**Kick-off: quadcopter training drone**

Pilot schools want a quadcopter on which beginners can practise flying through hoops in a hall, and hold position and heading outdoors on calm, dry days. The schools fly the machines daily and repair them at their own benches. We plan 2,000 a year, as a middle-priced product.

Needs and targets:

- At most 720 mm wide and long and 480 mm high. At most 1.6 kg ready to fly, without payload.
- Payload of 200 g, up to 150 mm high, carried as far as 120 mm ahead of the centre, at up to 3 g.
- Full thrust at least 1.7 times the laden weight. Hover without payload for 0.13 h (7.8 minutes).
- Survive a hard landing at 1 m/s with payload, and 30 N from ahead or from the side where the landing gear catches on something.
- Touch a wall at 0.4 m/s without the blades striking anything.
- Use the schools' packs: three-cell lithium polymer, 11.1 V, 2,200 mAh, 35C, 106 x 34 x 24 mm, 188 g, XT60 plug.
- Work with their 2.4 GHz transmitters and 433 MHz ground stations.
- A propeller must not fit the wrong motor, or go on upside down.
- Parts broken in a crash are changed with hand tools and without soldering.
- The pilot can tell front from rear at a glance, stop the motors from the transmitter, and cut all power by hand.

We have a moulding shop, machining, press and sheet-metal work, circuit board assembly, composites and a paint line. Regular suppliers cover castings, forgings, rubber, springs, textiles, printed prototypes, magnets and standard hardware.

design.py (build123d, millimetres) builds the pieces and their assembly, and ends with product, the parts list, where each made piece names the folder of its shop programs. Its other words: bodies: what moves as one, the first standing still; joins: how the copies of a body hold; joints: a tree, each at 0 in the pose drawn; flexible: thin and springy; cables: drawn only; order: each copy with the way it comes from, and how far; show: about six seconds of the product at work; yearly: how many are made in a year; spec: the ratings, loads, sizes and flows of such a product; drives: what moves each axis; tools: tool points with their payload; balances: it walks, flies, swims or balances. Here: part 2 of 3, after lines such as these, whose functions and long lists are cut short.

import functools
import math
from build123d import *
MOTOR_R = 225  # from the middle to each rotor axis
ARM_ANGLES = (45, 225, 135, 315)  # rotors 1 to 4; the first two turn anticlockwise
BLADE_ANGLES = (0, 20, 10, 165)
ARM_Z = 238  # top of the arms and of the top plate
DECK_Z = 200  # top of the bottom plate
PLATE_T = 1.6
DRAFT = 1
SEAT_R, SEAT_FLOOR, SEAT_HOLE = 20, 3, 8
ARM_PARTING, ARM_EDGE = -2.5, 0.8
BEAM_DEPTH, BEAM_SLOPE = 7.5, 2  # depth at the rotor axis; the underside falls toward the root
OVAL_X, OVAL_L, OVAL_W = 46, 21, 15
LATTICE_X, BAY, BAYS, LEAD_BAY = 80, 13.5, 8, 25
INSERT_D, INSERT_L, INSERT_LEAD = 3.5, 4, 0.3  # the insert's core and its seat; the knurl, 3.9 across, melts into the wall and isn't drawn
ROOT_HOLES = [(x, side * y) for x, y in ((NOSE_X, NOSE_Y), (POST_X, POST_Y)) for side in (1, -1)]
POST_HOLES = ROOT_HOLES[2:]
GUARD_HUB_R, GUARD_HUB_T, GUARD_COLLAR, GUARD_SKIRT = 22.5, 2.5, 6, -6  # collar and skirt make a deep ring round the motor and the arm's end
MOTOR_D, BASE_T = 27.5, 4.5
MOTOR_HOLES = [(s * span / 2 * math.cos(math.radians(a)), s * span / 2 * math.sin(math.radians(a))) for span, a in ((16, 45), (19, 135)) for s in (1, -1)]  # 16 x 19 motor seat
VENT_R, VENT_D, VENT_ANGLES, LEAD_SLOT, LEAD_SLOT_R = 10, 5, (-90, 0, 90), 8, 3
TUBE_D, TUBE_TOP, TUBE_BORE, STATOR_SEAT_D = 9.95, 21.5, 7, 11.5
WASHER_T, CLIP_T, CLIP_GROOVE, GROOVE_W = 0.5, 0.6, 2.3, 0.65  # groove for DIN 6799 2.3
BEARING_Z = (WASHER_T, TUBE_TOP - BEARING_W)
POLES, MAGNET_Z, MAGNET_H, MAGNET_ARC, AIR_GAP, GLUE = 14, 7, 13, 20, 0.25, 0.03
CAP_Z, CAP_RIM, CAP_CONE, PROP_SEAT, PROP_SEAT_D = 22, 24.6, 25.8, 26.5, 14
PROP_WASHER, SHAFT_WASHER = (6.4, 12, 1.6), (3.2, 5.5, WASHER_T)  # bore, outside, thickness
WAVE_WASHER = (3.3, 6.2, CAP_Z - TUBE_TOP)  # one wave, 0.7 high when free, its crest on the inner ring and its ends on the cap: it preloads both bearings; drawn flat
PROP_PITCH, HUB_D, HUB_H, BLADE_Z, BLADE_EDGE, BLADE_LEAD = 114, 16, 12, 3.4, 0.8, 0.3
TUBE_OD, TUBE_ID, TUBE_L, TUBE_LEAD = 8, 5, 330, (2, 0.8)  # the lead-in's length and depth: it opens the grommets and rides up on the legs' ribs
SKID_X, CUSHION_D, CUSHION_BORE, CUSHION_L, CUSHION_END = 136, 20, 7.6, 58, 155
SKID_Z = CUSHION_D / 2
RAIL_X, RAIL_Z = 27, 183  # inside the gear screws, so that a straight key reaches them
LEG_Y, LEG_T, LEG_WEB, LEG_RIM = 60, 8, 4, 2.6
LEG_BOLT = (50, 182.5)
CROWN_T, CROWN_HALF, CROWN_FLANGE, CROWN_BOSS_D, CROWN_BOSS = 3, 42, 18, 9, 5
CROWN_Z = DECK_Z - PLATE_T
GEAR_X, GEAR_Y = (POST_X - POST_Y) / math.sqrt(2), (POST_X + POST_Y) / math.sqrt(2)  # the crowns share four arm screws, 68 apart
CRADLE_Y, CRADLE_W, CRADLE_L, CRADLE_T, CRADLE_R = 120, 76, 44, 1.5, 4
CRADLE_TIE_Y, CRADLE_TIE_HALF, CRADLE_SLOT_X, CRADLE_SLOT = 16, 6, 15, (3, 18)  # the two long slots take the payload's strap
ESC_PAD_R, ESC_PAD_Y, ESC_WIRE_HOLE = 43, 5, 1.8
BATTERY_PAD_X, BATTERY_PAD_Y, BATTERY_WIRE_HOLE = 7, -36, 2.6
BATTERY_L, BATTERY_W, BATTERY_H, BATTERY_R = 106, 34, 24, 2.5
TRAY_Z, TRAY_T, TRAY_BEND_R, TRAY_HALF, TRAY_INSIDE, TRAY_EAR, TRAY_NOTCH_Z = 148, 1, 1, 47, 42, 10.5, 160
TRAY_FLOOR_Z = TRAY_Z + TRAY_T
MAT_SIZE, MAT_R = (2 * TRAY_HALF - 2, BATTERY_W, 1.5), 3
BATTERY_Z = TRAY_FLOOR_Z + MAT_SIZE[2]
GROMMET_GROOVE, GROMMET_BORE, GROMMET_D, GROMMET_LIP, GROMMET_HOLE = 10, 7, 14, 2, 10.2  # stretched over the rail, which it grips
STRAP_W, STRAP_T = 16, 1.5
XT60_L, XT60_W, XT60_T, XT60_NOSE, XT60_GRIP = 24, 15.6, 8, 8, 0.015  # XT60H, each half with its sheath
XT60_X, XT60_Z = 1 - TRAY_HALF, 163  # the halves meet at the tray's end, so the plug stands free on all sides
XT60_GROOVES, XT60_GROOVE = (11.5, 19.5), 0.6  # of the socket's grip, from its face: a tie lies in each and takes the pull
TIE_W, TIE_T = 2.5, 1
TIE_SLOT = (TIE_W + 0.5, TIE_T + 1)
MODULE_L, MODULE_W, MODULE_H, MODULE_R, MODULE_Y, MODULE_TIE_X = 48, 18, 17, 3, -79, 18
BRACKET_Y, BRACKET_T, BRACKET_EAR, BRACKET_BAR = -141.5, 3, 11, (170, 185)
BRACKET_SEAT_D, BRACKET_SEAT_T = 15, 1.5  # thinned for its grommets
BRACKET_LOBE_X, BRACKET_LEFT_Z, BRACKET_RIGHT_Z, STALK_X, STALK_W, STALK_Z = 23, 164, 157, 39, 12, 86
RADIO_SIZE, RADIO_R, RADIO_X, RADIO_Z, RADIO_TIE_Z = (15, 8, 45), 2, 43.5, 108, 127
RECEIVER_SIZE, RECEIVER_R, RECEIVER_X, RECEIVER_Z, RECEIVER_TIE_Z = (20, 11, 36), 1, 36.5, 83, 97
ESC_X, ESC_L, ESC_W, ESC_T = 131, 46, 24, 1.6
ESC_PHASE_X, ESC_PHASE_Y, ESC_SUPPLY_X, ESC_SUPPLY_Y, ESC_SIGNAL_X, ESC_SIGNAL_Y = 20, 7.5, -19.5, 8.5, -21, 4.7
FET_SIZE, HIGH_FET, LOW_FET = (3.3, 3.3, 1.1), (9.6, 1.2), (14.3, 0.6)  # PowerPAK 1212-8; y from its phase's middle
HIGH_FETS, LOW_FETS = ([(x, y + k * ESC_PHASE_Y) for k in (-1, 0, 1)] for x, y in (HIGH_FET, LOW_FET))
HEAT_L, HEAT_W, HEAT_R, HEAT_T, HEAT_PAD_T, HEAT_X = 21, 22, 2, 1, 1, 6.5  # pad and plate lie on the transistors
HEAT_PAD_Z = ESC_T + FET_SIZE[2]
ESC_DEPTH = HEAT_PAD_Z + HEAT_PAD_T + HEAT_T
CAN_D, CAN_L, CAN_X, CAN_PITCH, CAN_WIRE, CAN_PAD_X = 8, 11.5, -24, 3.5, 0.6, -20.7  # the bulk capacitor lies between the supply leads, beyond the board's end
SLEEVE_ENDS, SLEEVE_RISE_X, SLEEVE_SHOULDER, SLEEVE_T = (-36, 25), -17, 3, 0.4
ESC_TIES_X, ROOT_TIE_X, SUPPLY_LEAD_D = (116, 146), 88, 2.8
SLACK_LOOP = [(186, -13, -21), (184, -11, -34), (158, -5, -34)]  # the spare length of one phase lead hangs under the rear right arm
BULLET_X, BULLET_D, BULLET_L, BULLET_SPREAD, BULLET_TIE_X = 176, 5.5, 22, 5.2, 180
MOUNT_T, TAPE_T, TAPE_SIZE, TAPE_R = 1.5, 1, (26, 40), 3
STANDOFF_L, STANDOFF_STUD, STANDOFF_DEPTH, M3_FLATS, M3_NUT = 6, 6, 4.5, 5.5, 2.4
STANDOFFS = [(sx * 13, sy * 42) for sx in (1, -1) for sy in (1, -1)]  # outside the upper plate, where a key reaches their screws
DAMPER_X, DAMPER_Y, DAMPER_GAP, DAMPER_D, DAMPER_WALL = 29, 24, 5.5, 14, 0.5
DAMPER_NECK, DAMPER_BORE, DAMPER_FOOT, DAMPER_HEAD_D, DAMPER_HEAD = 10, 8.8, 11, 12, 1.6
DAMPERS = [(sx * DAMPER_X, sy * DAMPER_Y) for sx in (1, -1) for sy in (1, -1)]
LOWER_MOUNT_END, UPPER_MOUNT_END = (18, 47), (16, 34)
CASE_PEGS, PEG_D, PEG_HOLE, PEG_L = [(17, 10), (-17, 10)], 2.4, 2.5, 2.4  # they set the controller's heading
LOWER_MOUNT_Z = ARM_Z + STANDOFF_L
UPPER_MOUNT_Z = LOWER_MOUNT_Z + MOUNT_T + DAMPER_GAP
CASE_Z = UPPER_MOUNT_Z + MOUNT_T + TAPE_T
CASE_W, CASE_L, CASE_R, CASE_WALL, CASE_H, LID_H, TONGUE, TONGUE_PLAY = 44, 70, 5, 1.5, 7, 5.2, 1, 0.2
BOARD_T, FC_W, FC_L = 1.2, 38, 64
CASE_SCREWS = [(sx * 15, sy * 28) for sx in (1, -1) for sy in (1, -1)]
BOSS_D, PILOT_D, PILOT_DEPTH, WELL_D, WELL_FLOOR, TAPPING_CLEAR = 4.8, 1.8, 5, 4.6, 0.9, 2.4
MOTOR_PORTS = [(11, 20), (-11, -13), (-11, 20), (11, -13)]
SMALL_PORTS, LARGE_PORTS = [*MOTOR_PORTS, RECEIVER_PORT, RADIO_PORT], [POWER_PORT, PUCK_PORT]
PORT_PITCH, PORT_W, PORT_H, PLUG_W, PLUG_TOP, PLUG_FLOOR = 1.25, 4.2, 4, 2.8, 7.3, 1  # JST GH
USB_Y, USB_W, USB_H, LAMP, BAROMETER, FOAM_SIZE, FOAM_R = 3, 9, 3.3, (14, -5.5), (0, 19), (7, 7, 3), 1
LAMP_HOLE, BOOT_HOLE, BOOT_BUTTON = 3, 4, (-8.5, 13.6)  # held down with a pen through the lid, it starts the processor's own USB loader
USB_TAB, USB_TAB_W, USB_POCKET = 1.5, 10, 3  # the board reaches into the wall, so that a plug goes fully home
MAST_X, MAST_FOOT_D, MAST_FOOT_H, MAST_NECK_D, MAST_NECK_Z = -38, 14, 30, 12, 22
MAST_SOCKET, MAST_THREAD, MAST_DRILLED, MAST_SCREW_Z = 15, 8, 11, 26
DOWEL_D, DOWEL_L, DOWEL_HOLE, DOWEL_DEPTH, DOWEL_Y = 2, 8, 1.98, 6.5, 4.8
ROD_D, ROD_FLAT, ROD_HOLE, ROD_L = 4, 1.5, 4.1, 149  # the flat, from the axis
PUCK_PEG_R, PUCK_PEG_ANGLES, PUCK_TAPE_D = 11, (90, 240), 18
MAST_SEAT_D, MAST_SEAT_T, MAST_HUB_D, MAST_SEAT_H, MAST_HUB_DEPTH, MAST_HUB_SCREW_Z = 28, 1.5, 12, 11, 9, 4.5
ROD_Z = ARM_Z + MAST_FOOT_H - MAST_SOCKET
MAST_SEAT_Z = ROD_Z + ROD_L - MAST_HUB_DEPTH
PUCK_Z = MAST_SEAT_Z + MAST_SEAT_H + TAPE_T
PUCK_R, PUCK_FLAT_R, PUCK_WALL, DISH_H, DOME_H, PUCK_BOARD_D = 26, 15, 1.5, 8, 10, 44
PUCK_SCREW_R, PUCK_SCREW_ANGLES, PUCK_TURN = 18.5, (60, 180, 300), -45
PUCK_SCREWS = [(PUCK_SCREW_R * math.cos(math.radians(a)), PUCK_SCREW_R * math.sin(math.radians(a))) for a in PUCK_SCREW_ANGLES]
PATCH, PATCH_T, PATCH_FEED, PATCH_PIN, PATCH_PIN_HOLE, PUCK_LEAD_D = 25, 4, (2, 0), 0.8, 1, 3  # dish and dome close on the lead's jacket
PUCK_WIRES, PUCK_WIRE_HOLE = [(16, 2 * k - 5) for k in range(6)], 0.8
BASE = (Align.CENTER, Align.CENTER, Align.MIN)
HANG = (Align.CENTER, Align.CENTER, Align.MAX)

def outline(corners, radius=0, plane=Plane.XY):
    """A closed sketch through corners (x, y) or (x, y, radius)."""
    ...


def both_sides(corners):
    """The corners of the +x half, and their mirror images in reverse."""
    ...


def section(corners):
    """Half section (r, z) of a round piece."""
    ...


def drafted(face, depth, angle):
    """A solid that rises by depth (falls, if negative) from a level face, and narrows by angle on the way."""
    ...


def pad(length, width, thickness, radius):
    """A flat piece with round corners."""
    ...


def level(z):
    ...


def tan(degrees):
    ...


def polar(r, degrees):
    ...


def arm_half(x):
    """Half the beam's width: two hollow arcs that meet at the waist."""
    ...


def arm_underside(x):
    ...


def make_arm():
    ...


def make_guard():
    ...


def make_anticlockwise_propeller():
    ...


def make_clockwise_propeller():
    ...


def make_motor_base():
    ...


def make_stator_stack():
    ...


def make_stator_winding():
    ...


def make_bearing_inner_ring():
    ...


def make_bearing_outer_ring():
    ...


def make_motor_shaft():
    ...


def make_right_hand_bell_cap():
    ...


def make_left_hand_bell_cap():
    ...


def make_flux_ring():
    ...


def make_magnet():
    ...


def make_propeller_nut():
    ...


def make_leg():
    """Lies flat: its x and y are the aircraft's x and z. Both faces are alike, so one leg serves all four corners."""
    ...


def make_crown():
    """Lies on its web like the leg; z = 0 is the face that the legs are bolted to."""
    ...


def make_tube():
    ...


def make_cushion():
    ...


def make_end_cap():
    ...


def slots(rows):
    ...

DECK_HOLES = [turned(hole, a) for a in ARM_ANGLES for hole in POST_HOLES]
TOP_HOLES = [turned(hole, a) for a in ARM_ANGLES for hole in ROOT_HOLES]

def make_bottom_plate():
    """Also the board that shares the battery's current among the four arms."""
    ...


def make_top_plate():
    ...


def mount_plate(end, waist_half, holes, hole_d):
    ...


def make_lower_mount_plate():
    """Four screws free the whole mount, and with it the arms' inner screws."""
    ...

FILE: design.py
def make_upper_mount_plate():
    return mount_plate(UPPER_MOUNT_END, 10.5, CASE_PEGS, PEG_HOLE)


XT60_TIE_SLOTS = [(XT60_X + x, XT60_Z + s * ((XT60_W + TIE_T) / 2 - XT60_GROOVE), *TIE_SLOT) for x in XT60_GROOVES for s in (1, -1)]


def tray_wall(foot):
    """A wall seen from behind, from the height foot up: an ear for each rail, and a notch for the strap."""
    ear = RAIL_Z + TRAY_EAR
    with BuildSketch() as wall:
        add(outline(both_sides([(TRAY_HALF, foot), (TRAY_HALF, ear, 10), (STRAP_W / 2 + 2, ear, 10), (STRAP_W / 2 + 2, TRAY_NOTCH_Z, 1.5)])))
        with Locations((RAIL_X, RAIL_Z), (-RAIL_X, RAIL_Z)):
            Circle(GROMMET_HOLE / 2, mode=Mode.SUBTRACT)
    return wall.sketch


def make_battery_tray():
    inside, top = TRAY_INSIDE / 2, RAIL_Z + TRAY_EAR + 1
    with BuildPart() as tray:
        channel = [(inside + TRAY_T, top), (inside + TRAY_T, TRAY_Z, TRAY_BEND_R + TRAY_T), (-inside - TRAY_T, TRAY_Z, TRAY_BEND_R + TRAY_T), (-inside - TRAY_T, top),
                   (-inside, top), (-inside, TRAY_FLOOR_Z, TRAY_BEND_R), (inside, TRAY_FLOOR_Z, TRAY_BEND_R), (inside, top)]
        extrude(outline(channel, plane=Plane.YZ), amount=TRAY_HALF + 1, both=True)
        extrude(Plane.XZ * tray_wall(TRAY_Z - 1), amount=TRAY_INSIDE, both=True, mode=Mode.INTERSECT)
        extrude(Plane.XZ.offset(inside - 0.1) * slots(XT60_TIE_SLOTS), amount=2 * TRAY_T, dir=(0, -1, 0), mode=Mode.SUBTRACT)
    return tray.part


def make_battery_mat():
    """Keeps the pack from sliding, and its pouch off the metal."""
    return pad(*MAT_SIZE, MAT_R)


def make_radio_bracket():
    """Lies flat: its x and y are the aircraft's x and z."""
    ear, top, (bar_low, bar_high) = RAIL_X - BRACKET_EAR, RAIL_Z + BRACKET_EAR, BRACKET_BAR
    lobe, left, right = BRACKET_LOBE_X, STALK_X - STALK_W / 2, STALK_X + STALK_W / 2
    with BuildPart() as bracket:
        with BuildSketch():
            add(outline([(-right, top, 8), (-right, BRACKET_LEFT_Z, 8), (-lobe, BRACKET_LEFT_Z, 3), (-lobe, bar_low, 2.5), (lobe, bar_low, 5), (lobe, BRACKET_RIGHT_Z, 6),
                         (left, BRACKET_RIGHT_Z, 3), (left, STALK_Z, 3), (right, STALK_Z, 3), (right, top, 8), (ear, top, 5), (ear, bar_high, 3), (-ear, bar_high, 3), (-ear, top, 5)]))
            with Locations((RAIL_X, RAIL_Z), (-RAIL_X, RAIL_Z)):
                Circle(GROMMET_HOLE / 2, mode=Mode.SUBTRACT)
        extrude(amount=BRACKET_T)
        with Locations([(x, RAIL_Z, BRACKET_SEAT_T) for x in (RAIL_X, -RAIL_X)]):
            Cylinder(BRACKET_SEAT_D / 2, BRACKET_T, align=BASE, mode=Mode.SUBTRACT)
    return bracket.part


def make_payload_cradle():
    """Lies under both rails, and the payload is strapped up against it."""
    ties = [(sx * RAIL_X + s * (CRADLE_TIE_HALF + TIE_T / 2), sy * CRADLE_TIE_Y, *TIE_SLOT[::-1]) for sx in (1, -1) for s in (1, -1) for sy in (1, -1)]
    with BuildPart() as cradle:
        with BuildSketch():
            RectangleRounded(CRADLE_W, CRADLE_L, CRADLE_R)
            add(slots(ties + [(s * CRADLE_SLOT_X, 0, *CRADLE_SLOT) for s in (1, -1)]), mode=Mode.SUBTRACT)
        extrude(amount=CRADLE_T)
    return cradle.part


# ---------------------------------------------------------------- Speed controllers

def make_speed_controller_board():
    return pad(ESC_L, ESC_W, ESC_T, 1)


def make_heat_pad():
    return pad(HEAT_L, HEAT_W, HEAT_PAD_T, HEAT_R)


def make_heat_plate():
    return pad(HEAT_L, HEAT_W, HEAT_T, HEAT_R)


def make_transistor():
    with BuildPart() as case:
        Box(*FET_SIZE, align=BASE)
    return case.part


def make_bulk_capacitor():
    """In the board's place: its two legs are bent down onto their pads."""
    axis, land = CAN_D / 2, ESC_T + CAN_WIRE / 2
    with BuildPart() as can:
        with Locations(Location((CAN_X, 0, axis), (0, -90, 0))):
            Cylinder(CAN_D / 2, CAN_L, align=BASE)
        fillet(can.edges().filter_by(GeomType.CIRCLE), 0.6)
        for y in (CAN_PITCH / 2, -CAN_PITCH / 2):
            with BuildLine():
                leg = FilletPolyline((CAN_X, y, axis), (CAN_X + 1.2, y, axis), (CAN_X + 2.2, y, land), (CAN_PAD_X + 1.3, y, land), radius=CAN_WIRE)
            with BuildSketch(Plane(leg @ 0, z_dir=leg % 0)):
                Circle(CAN_WIRE / 2)
            sweep()
    return can.part


def band(corners, thickness, plane):
    """A closed strip that lies round the corners."""
    with BuildSketch(plane) as strip:
        add(outline(corners))
        offset(amount=thickness)
        add(outline(corners), mode=Mode.SUBTRACT)
    return strip.sketch


def sleeve_room(grow):
    """Round board and heat plate, and swelling over the capacitor."""
    (start, end), flat, high = SLEEVE_ENDS, ESC_DEPTH + grow, CAN_D + grow
    with BuildPart() as room:
        with BuildSketch(Plane.YZ.offset(start)):
            add(outline(both_sides([(ESC_W / 2, 0), (ESC_W / 2, SLEEVE_SHOULDER), (HEAT_W / 2, ESC_DEPTH), (CAN_D / 8, CAN_D)])))
            offset(amount=grow)
        extrude(amount=end - start)
        side = [(start, -1), (end, -1), (end, flat), (SLEEVE_RISE_X + grow / 4, flat), (CAN_X + 1 + grow / 4, high), (start, high)]
        extrude(outline(side, plane=Plane.XZ), amount=ESC_W, both=True, mode=Mode.INTERSECT)
    return room.part


def make_sleeve():
    with BuildPart() as sleeve:
        add(sleeve_room(SLEEVE_T))
        add(sleeve_room(0), mode=Mode.SUBTRACT)
    return sleeve.part


def make_bullet_plug():
    with BuildPart() as plug:
        half, r = BULLET_L / 2, BULLET_D / 2
        revolve(outline([(-half, 0), (half, 0), (half, r - 1.2), (half - 3, r), (0.3, r), (0, r - 0.3), (-0.3, r), (3 - half, r), (-half, r - 1.2)]), Axis.X)
    return plug.part


# ---------------------------------------------------------------- Flight controller

def damper_hollow():
    """z = 0 on the lower plate's top, for the damper too."""
    bore, lip, end = DAMPER_BORE / 2, 0.3, MOUNT_T + DAMPER_HEAD
    with BuildPart() as hollow:
        with BuildSketch(Plane.XZ):
            with BuildLine():
                Polyline((bore, lip), (bore, -end), (0, -end), (0, DAMPER_GAP + end), (bore, DAMPER_GAP + end), (bore, DAMPER_GAP - lip), (DAMPER_FOOT / 2 - 0.2, DAMPER_GAP - DAMPER_WALL))
                ThreePointArc((DAMPER_FOOT / 2 - 0.2, DAMPER_GAP - DAMPER_WALL), (DAMPER_D / 2 - DAMPER_WALL, DAMPER_GAP / 2), (DAMPER_FOOT / 2 - 0.2, DAMPER_WALL))
                Line((DAMPER_FOOT / 2 - 0.2, DAMPER_WALL), (bore, lip))
            make_face()
        revolve(axis=Axis.Z)
    return hollow.part


def make_damper():
    """Each head folds into its bore to pass the plate."""
    neck, foot, head, top = DAMPER_NECK / 2, DAMPER_FOOT / 2, DAMPER_HEAD_D / 2, DAMPER_GAP + MOUNT_T
    with BuildPart() as damper:
        with BuildSketch(Plane.XZ):
            with BuildLine():
                Polyline((foot, 0), (neck, 0), (neck, -MOUNT_T), (head, -MOUNT_T), (head, -MOUNT_T - 0.6), (neck, -MOUNT_T - DAMPER_HEAD), (0, -MOUNT_T - DAMPER_HEAD),
                         (0, top + DAMPER_HEAD), (neck, top + DAMPER_HEAD), (head, top + 0.6), (head, top), (neck, top), (neck, DAMPER_GAP), (foot, DAMPER_GAP))
                ThreePointArc((foot, DAMPER_GAP), (DAMPER_D / 2, DAMPER_GAP / 2), (foot, 0))
            make_face()
        revolve(axis=Axis.Z)
        add(damper_hollow(), mode=Mode.SUBTRACT)
    return damper.part


def make_case_tape():
    return pad(*TAPE_SIZE, TAPE_T, TAPE_R)


def make_puck_tape():
    with BuildPart() as tape:
        Cylinder(PUCK_TAPE_D / 2, TAPE_T, align=BASE)
    return tape.part


def case_plan(inward, z):
    with BuildSketch(level(z)) as plan:
        RectangleRounded(CASE_W - 2 * inward, CASE_L - 2 * inward, CASE_R - inward)
    return plan.face()


def case_room():
    """Inside the case: z = 0 on the seam, for the lid too."""
    with BuildPart() as room:
        add(drafted(case_plan(CASE_WALL + 1, 0), CASE_WALL - CASE_H, DRAFT))
        fillet(room.faces().sort_by(Axis.Z)[0].edges(), 0.6)
        with Locations((FC_W / 2, USB_Y, 0)):
            Box(2 * (USB_TAB + 0.4), USB_TAB_W + 2, USB_POCKET, align=HANG)
    return room.part


def peg():
    """Hangs from z = 0, past the tape and into a hole."""
    with BuildPart() as pin:
        revolve(section([(0, 0), (PEG_D / 2, 0), (PEG_D / 2, 0.4 - PEG_L), (PEG_D / 2 - 0.4, -PEG_L), (0, -PEG_L)]), Axis.Z)
    return pin.part


def make_controller_case():
    floor = CASE_WALL - CASE_H
    with BuildPart() as case:
        add(drafted(case_plan(0, 0), -CASE_H, 2 * DRAFT))
        fillet(case.faces().sort_by(Axis.Z)[0].edges(), 1.2)
        add(case_room(), mode=Mode.SUBTRACT)
        with BuildSketch():  # a tongue at each end locates the lid
            add(case_plan(CASE_WALL + TONGUE_PLAY, 0))
            add(case_plan(CASE_WALL + 1, 0), mode=Mode.SUBTRACT)
            Rectangle(CASE_W, CASE_L - 24, mode=Mode.SUBTRACT)
        extrude(amount=TONGUE)
        with Locations([(x, y, floor) for x, y in CASE_SCREWS]):
            Cone(BOSS_D / 2 + 0.1, BOSS_D / 2, -floor - BOARD_T, align=BASE)
        with Locations([(x, y, -BOARD_T) for x, y in CASE_SCREWS]):
            Cylinder(PILOT_D / 2, PILOT_DEPTH, align=HANG, mode=Mode.SUBTRACT)
        with Locations([(x, y, -CASE_H) for x, y in CASE_PEGS]):
            add(peg())
    return case.part


def port_length(ways):
    return (ways - 1) * PORT_PITCH + 4.5


def lid_room():
    with BuildPart() as room:
        add(drafted(case_plan(CASE_WALL, 0), LID_H - CASE_WALL, DRAFT))
        fillet(room.faces().sort_by(Axis.Z)[-1].edges(), 0.4)
        notch = both_sides([(USB_W / 2 + 0.2, 0), (USB_W / 2, USB_H, 0.8)])
        extrude(outline(notch, plane=Plane((CASE_W / 2 - 3, USB_Y, 0), (0, 1, 0), (1, 0, 0))), amount=6)
        with Locations(CASE_SCREWS):  # the wells stand on the board
            Cone(WELL_D / 2 + 1, WELL_D / 2 + 1.1, LID_H, align=BASE, mode=Mode.SUBTRACT)
    return room.part


def make_controller_lid():
    with BuildPart() as lid:
        add(drafted(case_plan(0, 0), LID_H, 2 * DRAFT))
        fillet(lid.faces().sort_by(Axis.Z)[-1].edges(), 1.5)
        add(lid_room(), mode=Mode.SUBTRACT)
        with Locations([(x, y, WELL_FLOOR) for x, y in CASE_SCREWS]):
            Cone(WELL_D / 2, WELL_D / 2 + 0.1, LID_H, align=BASE, mode=Mode.SUBTRACT)
            Hole(TAPPING_CLEAR / 2)
        with BuildSketch(level(LID_H)):
            for ports, ways in ((SMALL_PORTS, 4), (LARGE_PORTS, 6)):
                with Locations(ports):
                    RectangleRounded(port_length(ways) + 1, PORT_W + 1, 0.5)
            for at, d in ((LAMP, LAMP_HOLE), (BOOT_BUTTON, BOOT_HOLE)):
                with Locations(at):
                    Circle(d / 2)
        extrude(amount=-CASE_WALL, mode=Mode.SUBTRACT)
    return lid.part


def make_controller_board():
    with BuildPart() as board:
        with BuildSketch():
            x, y, tab = FC_W / 2, FC_L / 2, USB_TAB_W / 2
            add(outline([(x, -y, 2.5), (x, USB_Y - tab, 0.6), (x + USB_TAB, USB_Y - tab, 0.5), (x + USB_TAB, USB_Y + tab, 0.5), (x, USB_Y + tab, 0.6), (x, y, 2.5), (-x, y, 2.5), (-x, -y, 2.5)]))
            with Locations(CASE_SCREWS):
                Circle(TAPPING_CLEAR / 2, mode=Mode.SUBTRACT)
        extrude(amount=BOARD_T)
    return board.part


def make_barometer_foam():
    return pad(*FOAM_SIZE, FOAM_R)


def port(ways):
    with BuildPart() as socket:
        Box(port_length(ways), PORT_W, PORT_H, align=BASE)
        add(plug(ways), mode=Mode.SUBTRACT)
    return socket.part


def plug(ways):
    with BuildPart() as housing:
        with Locations((0, 0, PLUG_FLOOR)):
            Box(port_length(ways) - 2, PLUG_W, PLUG_TOP - PLUG_FLOOR, align=BASE)
            with Locations((0, PLUG_W / 2, 0)):
                Box(2, 0.4, PLUG_TOP - PLUG_FLOOR, align=BASE)  # key
        barb = [(PLUG_W / 2, PLUG_FLOOR + 0.4), (PLUG_W / 2 + 0.55, PLUG_FLOOR + 1.6), (PLUG_W / 2 + 0.55, PLUG_FLOOR + 1.9), (PLUG_W / 2, PLUG_FLOOR + 1.9)]
        extrude(outline(barb, plane=Plane.YZ), amount=0.8, both=True)  # latch
    return housing.part


# ---------------------------------------------------------------- Mast and puck

def make_mast_foot():
    r, neck, bore, floor = MAST_FOOT_D / 2, MAST_NECK_D / 2, ROD_HOLE / 2, MAST_FOOT_H - MAST_SOCKET
    with BuildPart() as foot:
        revolve(section([(2, 0), (r - 0.5, 0), (r, 0.5), (r, MAST_NECK_Z - 2), (neck, MAST_NECK_Z), (neck, MAST_FOOT_H - 0.8), (neck - 0.8, MAST_FOOT_H), (bore + 0.3, MAST_FOOT_H),
                         (bore, MAST_FOOT_H - 0.3), (bore, floor), (0, floor), (0, MAST_DRILLED + 1), (1.65, MAST_DRILLED), (1.65, MAST_THREAD), (2, MAST_THREAD)]), Axis.Z)
        with Locations(Location((0, 0, MAST_SCREW_Z), (0, -90, 0))):
            Cylinder(1.5, r, align=BASE, mode=Mode.SUBTRACT)  # M3
        with Locations((0, DOWEL_Y)):
            Cylinder(DOWEL_HOLE / 2, DOWEL_DEPTH + 1, align=BASE, mode=Mode.SUBTRACT)
    return foot.part


def make_mast_rod():
    with BuildPart() as rod:
        with BuildSketch():
            Circle(ROD_D / 2)
            split(bisect_by=Plane.YZ.offset(-ROD_FLAT))
        extrude(amount=ROD_L)
    return rod.part


def make_mast_seat():
    r, hub, bore, under = MAST_SEAT_D / 2, MAST_HUB_D / 2, ROD_HOLE / 2, MAST_SEAT_H - MAST_SEAT_T
    with BuildPart() as seat:
        revolve(section([(bore + 0.3, 0), (hub - 0.5, 0), (hub, 0.5), (hub, under - 1.5), (r, under), (r, MAST_SEAT_H), (0, MAST_SEAT_H), (0, MAST_HUB_DEPTH), (bore, MAST_HUB_DEPTH), (bore, 0.3)]), Axis.Z)
        with Locations(Location((0, 0, MAST_HUB_SCREW_Z), (0, -90, 0))):
            Cylinder(1.5, hub + 1, align=BASE, mode=Mode.SUBTRACT)  # M3
        with Locations([polar(PUCK_PEG_R, a) for a in PUCK_PEG_ANGLES]):
            Hole(PEG_HOLE / 2)
    return seat.part


def bowl(flat_r, rim_r, depth):
    """A flat middle that curves into an upright rim at z = 0; it hangs if depth is negative."""
    with BuildPart() as solid:
        with BuildSketch(Plane.XZ):
            with BuildLine():
                Bezier((rim_r, 0), (rim_r - 0.4, 0.6 * depth), (flat_r + 0.55 * (rim_r - flat_r), depth), (flat_r, depth))
                Polyline((flat_r, depth), (0, depth), (0, 0), (rim_r, 0))
            make_face()
        revolve(axis=Axis.Z)
    return solid.part


def puck_lead_way():
    """Half of the lead's hole lies in the dish, half in the dome."""
    return Solid.make_cylinder(PUCK_LEAD_D / 2, 8, Plane.YZ.offset(PUCK_R - 4))


PUCK_BOARD_Z = -2.8  # of its underside, from the seam


def dish_room():
    with BuildPart() as room:
        add(bowl(PUCK_FLAT_R, PUCK_R - PUCK_WALL - 1, PUCK_WALL - DISH_H))
        with Locations([(x, y, PUCK_BOARD_Z) for x, y in PUCK_SCREWS]):
            Cone(WELL_D / 2 + 1.2, WELL_D / 2 + 1.1, DISH_H, align=HANG, mode=Mode.SUBTRACT)
    return room.part


def make_puck_dish():
    """z = 0 on the seam, for the dome too."""
    tongue = PUCK_R - PUCK_WALL
    with BuildPart() as dish:
        add(bowl(PUCK_FLAT_R, PUCK_R, -DISH_H))
        add(dish_room(), mode=Mode.SUBTRACT)
        revolve(section([(tongue - 1, 0), (tongue - TONGUE_PLAY, 0), (tongue - 2 * TONGUE_PLAY, TONGUE), (tongue - 1, TONGUE)]).rotate(Axis.Z, 8), Axis.Z, 344)
        with Locations([(x, y, PUCK_BOARD_Z - WELL_FLOOR) for x, y in PUCK_SCREWS]):
            Cone(WELL_D / 2 + 0.1, WELL_D / 2, DISH_H, align=HANG, mode=Mode.SUBTRACT)
            Hole(TAPPING_CLEAR / 2)
        add(puck_lead_way(), mode=Mode.SUBTRACT)
        with Locations([(*polar(PUCK_PEG_R, a - PUCK_TURN), -DISH_H) for a in PUCK_PEG_ANGLES]):
            add(peg())
    return dish.part


def dome_room():
    return bowl(PUCK_FLAT_R - 3, PUCK_R - PUCK_WALL, DOME_H - PUCK_WALL)


def make_puck_dome():
    board_top = PUCK_BOARD_Z + BOARD_T
    with BuildPart() as dome:
        with Locations([(x, y, board_top) for x, y in PUCK_SCREWS]):
            Cone(BOSS_D / 2, BOSS_D / 2 + 0.15, DOME_H, align=BASE)
        with BuildPart(mode=Mode.SUBTRACT):
            Cylinder(PUCK_R + 1, 2 * DOME_H, align=BASE)
            add(dome_room(), mode=Mode.SUBTRACT)
        with BuildPart():
            add(bowl(PUCK_FLAT_R - 3, PUCK_R, DOME_H))
            add(dome_room(), mode=Mode.SUBTRACT)
        with Locations([(x, y, board_top) for x, y in PUCK_SCREWS]):
            Cylinder(PILOT_D / 2, PILOT_DEPTH + 0.7, align=BASE, mode=Mode.SUBTRACT)
        add(puck_lead_way(), mode=Mode.SUBTRACT)
    return dome.part


def make_puck_board():
    with BuildPart() as board:
        with BuildSketch():
            Circle(PUCK_BOARD_D / 2)
            with Locations(PUCK_SCREWS):
                Circle(TAPPING_CLEAR / 2, mode=Mode.SUBTRACT)
            with Locations(PATCH_FEED):
                Circle(PATCH_PIN_HOLE / 2, mode=Mode.SUBTRACT)
            with Locations(PUCK_WIRES):
                Circle(PUCK_WIRE_HOLE / 2, mode=Mode.SUBTRACT)
        extrude(amount=BOARD_T)
    return board.part


# ---------------------------------------------------------------- Bought units and standard parts

def block(size, radius):
    """A unit in a case or sleeve, standing on z = 0."""
    with BuildPart() as unit:
        Box(*size, align=BASE)
        fillet(unit.edges(), radius)
    return unit.part


def make_patch_antenna():
    with BuildPart() as patch:
        with BuildSketch():
            RectangleRounded(PATCH, PATCH, 3)
        extrude(amount=PATCH_T)
        with Locations(PATCH_FEED):
            Cylinder(PATCH_PIN / 2, BOARD_T + 1, align=HANG)
    return patch.part


def xt60_body(length, wall):
    w, t = XT60_W / 2 - wall, XT60_T / 2 - wall
    with BuildPart() as body:
        extrude(outline(both_sides([(t, -w), (t, w - 2.5), (t - 2.5, w)]), plane=Plane.YZ), amount=length)  # two bevels key it
    return body.part


def make_supply_socket():
    with BuildPart() as socket:
        add(xt60_body(XT60_L, 0))
        with Locations([(x, 0) for x in XT60_GROOVES]):
            Box(TIE_W + 0.2, XT60_T, XT60_W, mode=Mode.SUBTRACT)
        add(xt60_body(XT60_L, XT60_GROOVE))
        add(xt60_body(XT60_NOSE, 0.8), mode=Mode.SUBTRACT)
    return socket.part


def make_battery_plug():
    with BuildPart() as body:
        add(xt60_body(XT60_NOSE - XT60_L, 0))
        add(xt60_body(XT60_NOSE, 0.8 - XT60_GRIP))
    return body.part


def cable_tie(corners, head_at, head_turn=0):
    """Drawn tight round the corners (y, z), with its tail cut off; the head stands out from head_at."""
    with BuildPart() as tie:
        extrude(band(corners, TIE_T, Plane.YZ), amount=TIE_W / 2, both=True)
        with Locations(Location((0, *head_at), (head_turn, 0, 0))):
            with Locations((0, 0, 0.7)):
                add(block((4.7, 5, 3.2), 0.6))
    return tie.part


def taut(circles):
    """The corners of a band drawn tight round circles (y, z, radius), which are listed anticlockwise."""
    def outward(a, b):
        turn = math.atan2(b[1] - a[1], b[0] - a[0]) - math.acos((a[2] - b[2]) / math.dist(a[:2], b[:2]))
        return Vector(math.cos(turn), math.sin(turn))

    corners = []
    for before, (y, z, r), after in zip(circles[-1:] + circles[:-1], circles, circles[1:] + circles[:1]):
        m, n = outward(before, (y, z, r)), outward((y, z, r), after)
        corner = Vector(y, z) + (m + n) * (r / (1 + m.dot(n)))
        corners.append((corner.X, corner.Y, r))
    return corners


def make_module_tie():
    return cable_tie(both_sides([(MODULE_W / 2, -PLATE_T), (MODULE_W / 2, MODULE_H, MODULE_R)]), (0, MODULE_H))


def make_socket_tie():
    t, w, wall = XT60_T / 2 - XT60_GROOVE, XT60_W / 2 - XT60_GROOVE, XT60_T / 2 + TRAY_T
    return cable_tie([(-t, -w), (wall, -w), (wall, w), (2.5 - t, w), (-t, w - 2.5)], (-t, -1), 90)


def make_radio_tie():
    left, right, back, r = RADIO_X - RADIO_SIZE[0] / 2, RADIO_X + RADIO_SIZE[0] / 2, BRACKET_T + RADIO_SIZE[1], RADIO_R
    stalk = [(STALK_X - STALK_W / 2, BRACKET_T, 0), (STALK_X - STALK_W / 2, 0, 0), (STALK_X + STALK_W / 2, 0, 0)]
    return cable_tie(taut([*stalk, (right - r, BRACKET_T + r, r), (right - r, back - r, r), (left + r, back - r, r)]), (RADIO_X, back))


def make_receiver_tie():
    left, right, front, r = RECEIVER_X - RECEIVER_SIZE[0] / 2, RECEIVER_X + RECEIVER_SIZE[0] / 2, -RECEIVER_SIZE[1], RECEIVER_R
    stalk = [(STALK_X + STALK_W / 2, BRACKET_T, 0), (STALK_X - STALK_W / 2, BRACKET_T, 0)]
    return cable_tie(taut([(left + r, -r, r), (left + r, front + r, r), (right - r, front + r, r), (right - r, -r, r), *stalk]), (STALK_X, BRACKET_T))


def make_cradle_tie():
    """Round a rail, whose axis is at z = 0, and the cradle under it."""
    half, r = CRADLE_TIE_HALF, TUBE_OD / 2
    return cable_tie(taut([(half, -r - CRADLE_T, 0), (half, -r, 0), (0, 0, r), (-half, -r, 0), (-half, -r - CRADLE_T, 0)]), (0, r))


def speed_controller_tie(x):
    board, half = arm_underside(x - TIE_W / 2) - SLEEVE_T, max(arm_half(x - TIE_W / 2), ESC_W / 2 + SLEEVE_T)
    low = board - ESC_DEPTH - SLEEVE_T
    return cable_tie(both_sides([(HEAT_W / 2 + 0.25, low), (ESC_W / 2 + SLEEVE_T, board - SLEEVE_SHOULDER - 0.15), (half, ARM_PARTING), (half, 0)]), (0, low), 180)


def make_root_tie():
    """Holds the supply and signal leads up to the arm, and takes their pull off the board."""
    half, beam, r = arm_half(ROOT_TIE_X - TIE_W / 2), arm_underside(ROOT_TIE_X), SUPPLY_LEAD_D / 2
    return cable_tie(taut(both_sides([(ESC_SUPPLY_Y, beam - SLEEVE_T - ESC_T - r, r), (half, beam - 0.5, 0), (half, 0, 0)])), (-half, beam / 2), 90)


BULLET_SEATS = [(-BULLET_SPREAD, -BULLET_D / 2), (0, -BULLET_D / 2 - math.sqrt(BULLET_D**2 - BULLET_SPREAD**2)), (BULLET_SPREAD, -BULLET_D / 2)]  # under the beam


def make_bullet_tie():
    half, beam = arm_half(BULLET_TIE_X + TIE_W / 2), arm_underside(BULLET_TIE_X - TIE_W / 2)
    bundle = [(y, beam + z, BULLET_D / 2) for y, z in BULLET_SEATS]
    return cable_tie(taut([*bundle, (half, beam, 0), (half, 0, 0), (-half, 0, 0), (-half, beam, 0)]), (half, beam / 2), -90)


def make_battery_strap():
    half, bend = TRAY_INSIDE / 2 + TRAY_T, TRAY_BEND_R + TRAY_T
    with BuildPart() as strap:
        corners = taut(both_sides([(half - bend, TRAY_Z + bend, bend), (half, TRAY_NOTCH_Z, 0), (BATTERY_W / 2 - BATTERY_R, BATTERY_Z + BATTERY_H - BATTERY_R, BATTERY_R)]))
        extrude(band(corners, STRAP_T, Plane.YZ), amount=STRAP_W / 2, both=True)
    return strap.part


def grommet(panel):
    """The panel lies from z = 0 to panel."""
    bore, groove, lip, r = GROMMET_BORE / 2, GROMMET_GROOVE / 2, GROMMET_LIP, GROMMET_D / 2
    with BuildPart() as ring:
        revolve(section([(bore, -lip, 0.4), (r, -lip, 0.8), (r, 0, 0.8), (groove, 0), (groove, panel), (r, panel, 0.8), (r, panel + lip, 0.8), (bore, panel + lip, 0.4)]), Axis.Z)
    return ring.part


def cap_screw(d, length):
    """ISO 4762."""
    head, key = {2.5: (4.5, 2), 3: (5.5, 2.5), 4: (7, 3)}[d]
    with BuildPart() as screw:
        revolve(section([(0, -length), (0.38 * d, -length), (d / 2, 0.12 * d - length), (d / 2, 0), (head / 2, 0), (head / 2, 0.9 * d), (head / 2 - 0.1 * d, d), (0, d)]), Axis.Z)
        with BuildSketch(level(d)):
            RegularPolygon(key / 2, 6, major_radius=False)
        extrude(amount=-0.55 * d, mode=Mode.SUBTRACT)
    return screw.part


def make_set_screw():
    with BuildPart() as screw:
        revolve(section([(0, -4), (1.15, -4), (1.5, -3.65), (1.5, 0), (0, 0)]), Axis.Z)
        with BuildSketch():
            RegularPolygon(0.75, 6, major_radius=False)
        extrude(amount=-1.5, mode=Mode.SUBTRACT)
    return screw.part


def make_tapping_screw():
    with BuildPart() as screw:
        revolve(section([(0, -6.5), (0.2, -6.5), (1.1, -4.75), (1.1, 0), (2.1, 0), (2.1, 1.05), (1.4, 1.8), (0, 1.8)]), Axis.Z)
        with Locations((0, 0, 1.8)):
            with PolarLocations(0, 2, 0, 180):
                Box(2.2, 0.5, 1, align=HANG, mode=Mode.SUBTRACT)
    return screw.part


def make_cap_nut():
    with BuildPart() as nut:
        with BuildSketch():
            RegularPolygon(M3_FLATS / 2, 6, major_radius=False)
        extrude(amount=M3_NUT)
        revolve(section([(0, M3_NUT), (2.6, M3_NUT), (2.6, 6, 2.4), (0, 6)]), Axis.Z)
        Cylinder(1.5, 3.6, align=BASE, mode=Mode.SUBTRACT)
    return nut.part


def make_insert():
    with BuildPart() as insert:
        Cylinder(INSERT_D / 2, INSERT_L, align=HANG)
        Hole(1.25)
    return insert.part


def plain_washer(bore, outside, thickness):
    with BuildPart() as washer:
        Cylinder(outside / 2, thickness, align=BASE)
        Hole(bore / 2)
    return washer.part


def make_standoff():
    pitch = 0.5
    with BuildPart() as standoff:
        Cylinder(0.59 * M3_FLATS, STANDOFF_L, align=BASE)
        chamfer(standoff.edges().filter_by(GeomType.CIRCLE), 0.08 * M3_FLATS)
        with BuildSketch():
            RegularPolygon(M3_FLATS / 2, 6, major_radius=False, rotation=30)
        extrude(amount=STANDOFF_L, mode=Mode.INTERSECT)
        with Locations((0, 0, STANDOFF_L)):
            Cylinder(1.5, STANDOFF_DEPTH, align=HANG, mode=Mode.SUBTRACT)
        Cylinder(1.5 - 0.65 * pitch, 1.5 * pitch, align=HANG)  # undercut
        with Locations((0, 0, -1.5 * pitch)):
            Cylinder(1.5, STANDOFF_STUD - 1.5 * pitch, align=HANG)
        chamfer(standoff.edges().group_by(Axis.Z)[0], 0.6 * pitch)
    return standoff.part


def make_standoff_nut():
    with BuildPart() as nut:
        with BuildSketch():
            RegularPolygon(M3_FLATS / 2, 6, major_radius=False)
        extrude(amount=M3_NUT)
        Hole(1.5)
    return nut.part


def make_mast_dowel():
    with BuildPart() as dowel:
        Cylinder(DOWEL_D / 2, DOWEL_L, align=BASE)
        chamfer(dowel.edges().filter_by(GeomType.CIRCLE), 0.2)
    return dowel.part

def make_shaft_clip():
    with BuildPart() as clip:
        with BuildSketch():
            Circle(3)
            Circle(CLIP_GROOVE / 2, mode=Mode.SUBTRACT)
            Polygon((0, 0.97), (0, -0.97), (1.2, -0.97), (3.1, -1.6), (3.1, 1.6), (1.2, 0.97), align=None, mode=Mode.SUBTRACT)
        extrude(amount=CLIP_T)
    return clip.part


# ---------------------------------------------------------------- Places

UPRIGHT, FLIP = Rot(90, 0, 0), Rot(180, 0, 0)  # UPRIGHT: a flat piece's y becomes z, and its z becomes -y
SIDES = (1, -1)
ARMS = [Pos(0, 0, ARM_Z) * Rot(0, 0, a) for a in ARM_ANGLES]
MOTORS = [arm * Pos(MOTOR_R, 0, GUARD_HUB_T) for arm in ARMS]
ROTORS = [motor * Rot(0, 0, blade - a) for motor, blade, a in zip(MOTORS, BLADE_ANGLES, ARM_ANGLES)]
ESC = Pos(ESC_X, 0, arm_underside(ESC_X)) * Rot(0, -BEAM_SLOPE, 0) * Pos(0, 0, -SLEEVE_T) * FLIP
BULLETS = [Pos(BULLET_X, 0, arm_underside(BULLET_X)) * Rot(0, -BEAM_SLOPE, 0) * Pos(0, y, z) for y, z in BULLET_SEATS]
CROWNS = [Rot(0, 0, a) * Pos(0, -LEG_Y - LEG_T / 2, 0) * UPRIGHT for a in (0, 180)]  # rear, front
LEGS = [Pos(0, y, 0) * Rot(0, 0, a) * UPRIGHT for y in (-LEG_Y, LEG_Y) for a in (0, 180)]
LEG_BOLTS = [crown * Pos(s * LEG_BOLT[0], LEG_BOLT[1], 0) for crown in CROWNS for s in SIDES]
SKIDS = [Pos(s * SKID_X, 0, SKID_Z) * UPRIGHT for s in SIDES]
RAILS = [Pos(s * RAIL_X, 0, RAIL_Z) * UPRIGHT for s in SIDES]
TUBE_ENDS = (Location(), FLIP)  # rear, front
GEAR_HOLES = [(sx * GEAR_X, y) for y in (-GEAR_Y, GEAR_Y) for sx in SIDES]
PLAIN_DECK_HOLES = [(x, y) for x, y in DECK_HOLES if abs(x) > abs(y)]
XT60 = Pos(XT60_X, -TRAY_INSIDE / 2 - TRAY_T - XT60_T / 2, XT60_Z)
RADIO_Y, RECEIVER_Y = BRACKET_Y - BRACKET_T - RADIO_SIZE[1] / 2, BRACKET_Y + RECEIVER_SIZE[1] / 2
CASE = Pos(0, 0, CASE_Z + CASE_H)
PUCK = Pos(MAST_X, 0, PUCK_Z + DISH_H) * Rot(0, 0, PUCK_TURN)
FLAT_TIE = Rot(0, 90, 0) * Rot(90, 0, 0)  # a tie's y becomes x, and its z becomes -y

if __name__ == "__main__":
    arm, guard, insert, leg, crown, tube, cushion, end_cap = make_arm(), make_guard(), make_insert(), make_leg(), make_crown(), make_tube(), make_cushion(), make_end_cap()
    base, stack, winding, outer_ring, inner_ring = make_motor_base(), make_stator_stack(), make_stator_winding(), make_bearing_outer_ring(), make_bearing_inner_ring()
    right_cap, left_cap, flux_ring, magnet = make_right_hand_bell_cap(), make_left_hand_bell_cap(), make_flux_ring(), make_magnet()
    shaft, washer, wave_washer, clip = make_motor_shaft(), plain_washer(*SHAFT_WASHER), plain_washer(*WAVE_WASHER), make_shaft_clip()
    nut, esc_board, heat_pad, heat_plate, sleeve, bullet = make_propeller_nut(), make_speed_controller_board(), make_heat_pad(), make_heat_plate(), make_sleeve(), make_bullet_plug()
    frame_screw, gear_screw, motor_screw, leg_screw, mount_screw = cap_screw(2.5, 6), cap_screw(2.5, 10), cap_screw(3, 10), cap_screw(3, 16), cap_screw(3, 5)
    transistor, capacitor, standoff, standoff_nut, socket_tie = make_transistor(), make_bulk_capacitor(), make_standoff(), make_standoff_nut(), make_socket_tie()
    cap_nut, set_screw, tapping_screw, damper = make_cap_nut(), make_set_screw(), make_tapping_screw(), make_damper()
    inner_tie, outer_tie, root_tie, bullet_tie = *map(speed_controller_tie, ESC_TIES_X), make_root_tie(), make_bullet_tie()
    module_tie, cradle_tie, prop_washer = make_module_tie(), make_cradle_tie(), plain_washer(*PROP_WASHER)
    tray_grommet, bracket_grommet, small_port, large_port, small_plug, large_plug = grommet(TRAY_T), grommet(BRACKET_SEAT_T), port(4), port(6), plug(4), plug(6)
    assembly = Compound(children=[
        Pos(0, 0, CROWN_Z) * make_bottom_plate(),  # Bottom plate-1
        Pos(0, 0, ARM_Z - PLATE_T) * make_top_plate(),  # Top plate-1
        *[place * arm for place in ARMS[0::2]],  # Red arm
        *[place * arm for place in ARMS[1::2]],  # White arm
        *[place * at * insert for place in ARMS for at in [Pos(x, y, -PLATE_T) for x, y in ROOT_HOLES] + [Pos(x, y, DECK_Z - ARM_Z) * FLIP for x, y in POST_HOLES]],  # Insert
        *[at * frame_screw for at in [Pos(x, y, ARM_Z) for x, y in TOP_HOLES] + [Pos(x, y, CROWN_Z) * FLIP for x, y in PLAIN_DECK_HOLES]],  # Frame screw
        *[Pos(x, y, CROWN_Z - CROWN_T) * FLIP * gear_screw for x, y in GEAR_HOLES],  # Gear screw
        *[place * Pos(MOTOR_R, 0, 0) * guard for place in ARMS],  # Guard
        *[place * base for place in MOTORS],  # Motor base
        *[place * Pos(x, y, -GUARD_HUB_T - SEAT_FLOOR) * FLIP * motor_screw for place in MOTORS for x, y in MOTOR_HOLES],  # Motor screw
        *[place * stack for place in MOTORS],  # Stator stack
        *[place * winding for place in MOTORS],  # Stator winding
        *[place * Pos(0, 0, z) * outer_ring for place in MOTORS for z in BEARING_Z],  # Bearing outer ring
        *[place * Pos(0, 0, z) * inner_ring for place in ROTORS for z in BEARING_Z],  # Bearing inner ring
        *[place * shaft for place in ROTORS],  # Motor shaft
        *[place * right_cap for place in ROTORS[:2]],  # Right-hand bell cap
        *[place * left_cap for place in ROTORS[2:]],  # Left-hand bell cap
        *[place * flux_ring for place in ROTORS],  # Flux ring
        *[place * Rot(0, 0, k * 360 / POLES) * magnet for place in ROTORS for k in range(POLES)],  # Magnet
        *[place * Pos(0, 0, TUBE_TOP) * wave_washer for place in ROTORS],  # Wave washer
        *[place * washer for place in ROTORS],  # Shaft washer
        *[place * Pos(0, 0, -CLIP_T) * clip for place in ROTORS],  # Shaft clip
        *[place * Pos(0, 0, PROP_SEAT) * make_anticlockwise_propeller() for place in ROTORS[:2]],  # Anticlockwise propeller
        *[place * Pos(0, 0, PROP_SEAT) * make_clockwise_propeller() for place in ROTORS[2:]],  # Clockwise propeller
        *[place * Pos(0, 0, PROP_SEAT + HUB_H) * prop_washer for place in ROTORS],  # Propeller washer
        *[place * Pos(0, 0, PROP_SEAT + HUB_H + PROP_WASHER[2]) * nut for place in ROTORS[:2]],  # Right-hand propeller nut
        *[place * Pos(0, 0, PROP_SEAT + HUB_H + PROP_WASHER[2]) * nut for place in ROTORS[2:]],  # Left-hand propeller nut
        *[place * ESC * esc_board for place in ARMS],  # Speed controller board
        *[place * ESC * Pos(x, y, ESC_T) * transistor for place in ARMS for x, y in HIGH_FETS],  # High-side transistor
        *[place * ESC * Pos(x, y, ESC_T) * transistor for place in ARMS for x, y in LOW_FETS],  # Low-side transistor
        *[place * ESC * capacitor for place in ARMS],  # Bulk capacitor
        *[place * ESC * Pos(HEAT_X, 0, HEAT_PAD_Z) * heat_pad for place in ARMS],  # Heat pad
        *[place * ESC * Pos(HEAT_X, 0, HEAT_PAD_Z + HEAT_PAD_T) * heat_plate for place in ARMS],  # Heat plate
        *[place * ESC * sleeve for place in ARMS],  # Sleeve
        *[place * Pos(ROOT_TIE_X, 0, 0) * root_tie for place in ARMS],  # Root tie
        *[place * Pos(ESC_TIES_X[0], 0, 0) * inner_tie for place in ARMS],  # Inner arm tie
        *[place * Pos(ESC_TIES_X[1], 0, 0) * outer_tie for place in ARMS],  # Outer arm tie
        *[place * at * bullet for place in ARMS for at in BULLETS],  # Bullet plug
        *[place * Pos(BULLET_TIE_X, 0, 0) * bullet_tie for place in ARMS],  # Bullet tie
        *[place * crown for place in CROWNS],  # Crown
        *[place * leg for place in LEGS],  # Leg
        *[place * Pos(0, 0, CROWN_BOSS) * leg_screw for place in LEG_BOLTS],  # Leg screw
        *[place * Pos(0, 0, -LEG_T) * FLIP * cap_nut for place in LEG_BOLTS],  # Cap nut
        *[place * tube for place in SKIDS],  # Skid
        *[place * tube for place in RAILS],  # Rail
        *[place * end * Pos(0, 0, CUSHION_END - CUSHION_L) * cushion for place in SKIDS for end in TUBE_ENDS],  # Cushion
        *[place * end * Pos(0, 0, TUBE_L / 2) * end_cap for place in SKIDS for end in TUBE_ENDS],  # Skid cap
        *[place * end * Pos(0, 0, TUBE_L / 2) * end_cap for place in RAILS for end in TUBE_ENDS],  # Rail cap
        Pos(0, CRADLE_Y, RAIL_Z - TUBE_OD / 2 - CRADLE_T) * make_payload_cradle(),  # Payload cradle-1
        *[Pos(sx * RAIL_X, CRADLE_Y + sy * CRADLE_TIE_Y, RAIL_Z) * Rot(0, 0, 90) * cradle_tie for sx in SIDES for sy in SIDES],  # Cradle tie
        make_battery_tray(),  # Battery tray-1
        *[place * end * Pos(0, 0, TRAY_INSIDE / 2) * tray_grommet for place in RAILS for end in TUBE_ENDS],  # Tray grommet
        Pos(0, 0, TRAY_FLOOR_Z) * make_battery_mat(),  # Battery mat-1
        Pos(0, 0, BATTERY_Z) * block((BATTERY_L, BATTERY_W, BATTERY_H), BATTERY_R),  # Battery-1
        make_battery_strap(),  # Battery strap-1
        XT60 * make_supply_socket(),  # Supply socket-1
        XT60 * make_battery_plug(),  # Battery plug-1
        *[XT60 * Pos(x, 0, 0) * socket_tie for x in XT60_GROOVES],  # Socket tie
        Pos(0, MODULE_Y, DECK_Z) * block((MODULE_L, MODULE_W, MODULE_H), MODULE_R),  # Power module-1
        *[Pos(s * MODULE_TIE_X, MODULE_Y, DECK_Z) * module_tie for s in SIDES],  # Module tie
        Pos(0, BRACKET_Y, 0) * UPRIGHT * make_radio_bracket(),  # Radio bracket-1
        *[place * Pos(0, 0, -BRACKET_Y) * bracket_grommet for place in RAILS],  # Bracket grommet
        Pos(RADIO_X, RADIO_Y, RADIO_Z) * block(RADIO_SIZE, RADIO_R),  # Data radio-1
        Pos(0, BRACKET_Y, RADIO_TIE_Z) * FLAT_TIE * make_radio_tie(),  # Radio tie-1
        Pos(RECEIVER_X, RECEIVER_Y, RECEIVER_Z) * block(RECEIVER_SIZE, RECEIVER_R),  # Receiver-1
        Pos(0, BRACKET_Y, RECEIVER_TIE_Z) * FLAT_TIE * make_receiver_tie(),  # Receiver tie-1
        *[Pos(x, y, ARM_Z) * standoff for x, y in STANDOFFS],  # Standoff
        *[Pos(x, y, ARM_Z - PLATE_T) * FLIP * standoff_nut for x, y in STANDOFFS],  # Standoff nut
        *[Pos(x, y, LOWER_MOUNT_Z + MOUNT_T) * mount_screw for x, y in STANDOFFS],  # Mount screw
        Pos(0, 0, LOWER_MOUNT_Z) * make_lower_mount_plate(),  # Lower mount plate-1
        *[Pos(x, y, LOWER_MOUNT_Z + MOUNT_T) * damper for x, y in DAMPERS],  # Damper
        Pos(0, 0, UPPER_MOUNT_Z) * make_upper_mount_plate(),  # Upper mount plate-1
        Pos(0, 0, CASE_Z - TAPE_T) * make_case_tape(),  # Case tape-1
        CASE * make_controller_case(),  # Controller case-1
        CASE * Pos(0, 0, -BOARD_T) * make_controller_board(),  # Controller board-1
        CASE * make_controller_lid(),  # Controller lid-1
        CASE * Pos(*BAROMETER, LID_H - CASE_WALL - FOAM_SIZE[2]) * make_barometer_foam(),  # Barometer foam-1
        *[CASE * Pos(x, y, 0) * small_port for x, y in SMALL_PORTS],  # Four-way socket
        *[CASE * Pos(x, y, 0) * large_port for x, y in LARGE_PORTS],  # Six-way socket
        *[CASE * Pos(x, y, 0) * small_plug for x, y in SMALL_PORTS],  # Four-way plug
        *[CASE * Pos(x, y, 0) * large_plug for x, y in LARGE_PORTS],  # Six-way plug
        *[CASE * Pos(x, y, WELL_FLOOR) * tapping_screw for x, y in CASE_SCREWS],  # Case screw
        Pos(MAST_X, 0, ARM_Z) * make_mast_foot(),  # Mast foot-1
        Pos(MAST_X, DOWEL_Y, ARM_Z + DOWEL_DEPTH - DOWEL_L) * make_mast_dowel(),  # Mast dowel-1
        Pos(MAST_X, 0, ARM_Z - PLATE_T) * FLIP * cap_screw(4, 8),  # Mast screw-1
        Pos(MAST_X, 0, ROD_Z) * make_mast_rod(),  # Mast rod-1
        Pos(MAST_X, 0, MAST_SEAT_Z) * make_mast_seat(),  # Mast seat-1
        *[Pos(MAST_X - ROD_FLAT - 4, 0, z) * Rot(0, -90, 0) * set_screw for z in (ARM_Z + MAST_SCREW_Z, MAST_SEAT_Z + MAST_HUB_SCREW_Z)],  # Set screw
        Pos(MAST_X, 0, PUCK_Z - TAPE_T) * make_puck_tape(),  # Puck tape-1
        PUCK * make_puck_dish(),  # Puck dish-1
        PUCK * Pos(0, 0, PUCK_BOARD_Z) * make_puck_board(),  # Puck board-1
        PUCK * Pos(0, 0, PUCK_BOARD_Z + BOARD_T) * make_patch_antenna(),  # Patch antenna-1
        PUCK * make_puck_dome(),  # Puck dome-1
        *[PUCK * Pos(x, y, PUCK_BOARD_Z - WELL_FLOOR) * FLIP * tapping_screw for x, y in PUCK_SCREWS],  # Puck screw
    ])


# ---------------------------------------------------------------- Leads

def lead(d, finish, corners, place=Location()):
    """A lead from corner to corner, bent round each at a little over three diameters."""
    points = [(place * Pos(Vector(c))).position for c in corners]
    ways = [(b - a).normalized() for a, b in zip(points, points[1:])]
    through = [(points[0], ways[0])]
    for corner, before, after in zip(points[1:], ways, ways[1:]):
        back = 3.3 * d * tan(before.get_angle(after) / 2)
        through += [(corner - before * back, before), (corner + after * back, after)]
    through.append((points[-1], ways[-1]))
    return {"d": d, "finish": finish, "through": [["frame", [round(v, 2) for v in at], [round(v, 3) for v in way]] for at, way in through]}


def on(place, *point):
    return tuple((place * Pos(*point)).position)


PLUG_Z = CASE_Z + CASE_H + PLUG_TOP


def arm_leads(k):
    """Supply pair, signal lead and the three phases of rotor k + 1."""
    leads, arm_place, past_tie, lift = [], ARMS[k], ROOT_TIE_X - ESC_X - 4, ESC_T + SUPPLY_LEAD_D / 2
    for s, colour in zip(SIDES, ("red rubber", "black rubber")):
        land, run, y = on(ESC, ESC_SUPPLY_X, s * ESC_SUPPLY_Y, lift), on(ESC, past_tie, s * ESC_SUPPLY_Y, lift), -s * ESC_PAD_Y
        leads.append(lead(SUPPLY_LEAD_D, colour, [land, run, (75, y, -22), (ESC_PAD_R, y, -22), (ESC_PAD_R, y, DECK_Z - ARM_Z)], arm_place))
    for j, (bullet_place, colour) in enumerate(zip(BULLETS, ("black rubber", "red rubber", "yellow rubber")), -1):
        land, run = on(ESC, ESC_PHASE_X, -j * ESC_PHASE_Y, ESC_T + 1.1), on(ESC, ESC_L / 2 + 3, -j * ESC_PHASE_Y, ESC_T + 1.1)
        slack, straight = (SLACK_LOOP, 7.5) if (k, j) == (3, -1) else ([], 3)
        leads.append(lead(2.2, "black rubber", [land, run, *slack, on(bullet_place, -BULLET_L / 2 - straight, 0, 0), on(bullet_place, -BULLET_L / 2, 0, 0)], arm_place))
        rise, exit_z = LATTICE_X + BAYS * BAY + LEAD_BAY - 14, GUARD_HUB_T + BASE_T / 2
        leads.append(lead(1.8, colour, [on(bullet_place, BULLET_L / 2, 0, 0), on(bullet_place, rise - BULLET_X, -j * 3, 0), (rise, j * 2.2, exit_z), (MOTOR_R - VENT_R + 1, j * 2.2, exit_z)], arm_place))
    rise, (x, y) = OVAL_X + 4, MOTOR_PORTS[k]
    under = [on(ESC, ESC_SIGNAL_X, ESC_SIGNAL_Y, ESC_T + 0.8), on(ESC, past_tie, ESC_SIGNAL_Y, ESC_T + 0.8), (76, 0, -18), (rise, 0, -18), (rise, 0, PLUG_Z + 6 - ARM_Z)]
    return leads + [lead(1.6, "white rubber", [*[on(arm_place, *p) for p in under], (x, y, PLUG_Z + 6), (x, y, PLUG_Z)])]


def supply_leads():
    leads, wall, plug_end = [], on(XT60, 0, 0, 0)[1], XT60_X + XT60_NOSE - XT60_L
    for s, colour in zip(SIDES, ("red rubber", "black rubber")):
        z, module_y, module_z = XT60_Z + s * 3.6, MODULE_Y + s * 3.5, DECK_Z + MODULE_H / 2
        leads.append(lead(3.4, colour, [(-BATTERY_L / 2, 0, z), (plug_end - 12, 0, z), (plug_end - 12, wall, z), (plug_end, wall, z)]))
        leads.append(lead(3.4, colour, [(XT60_X + XT60_L, wall, z), (10 - s * 3, wall - 4, z), (10 - s * 3, -72 - 2 * s, z), (46 - s * 2, module_y, z), (46 - s * 2, module_y, module_z), (MODULE_L / 2, module_y, module_z)]))
        leads.append(lead(3.4, colour, [(s * BATTERY_PAD_X, MODULE_Y + MODULE_W / 2, DECK_Z + 12), (s * BATTERY_PAD_X, BATTERY_PAD_Y, DECK_Z + 12), (s * BATTERY_PAD_X, BATTERY_PAD_Y, DECK_Z)]))
    end, z = -BATTERY_L / 2, BATTERY_Z + BATTERY_H / 2
    return leads + [lead(2, "white rubber", [(end, 8, z), (end - 7, 8, z), (end - 7, TRAY_INSIDE / 2 + 3, z), (end + 25, TRAY_INSIDE / 2 + 3, z)])]  # the pack's balance lead, free for the charger
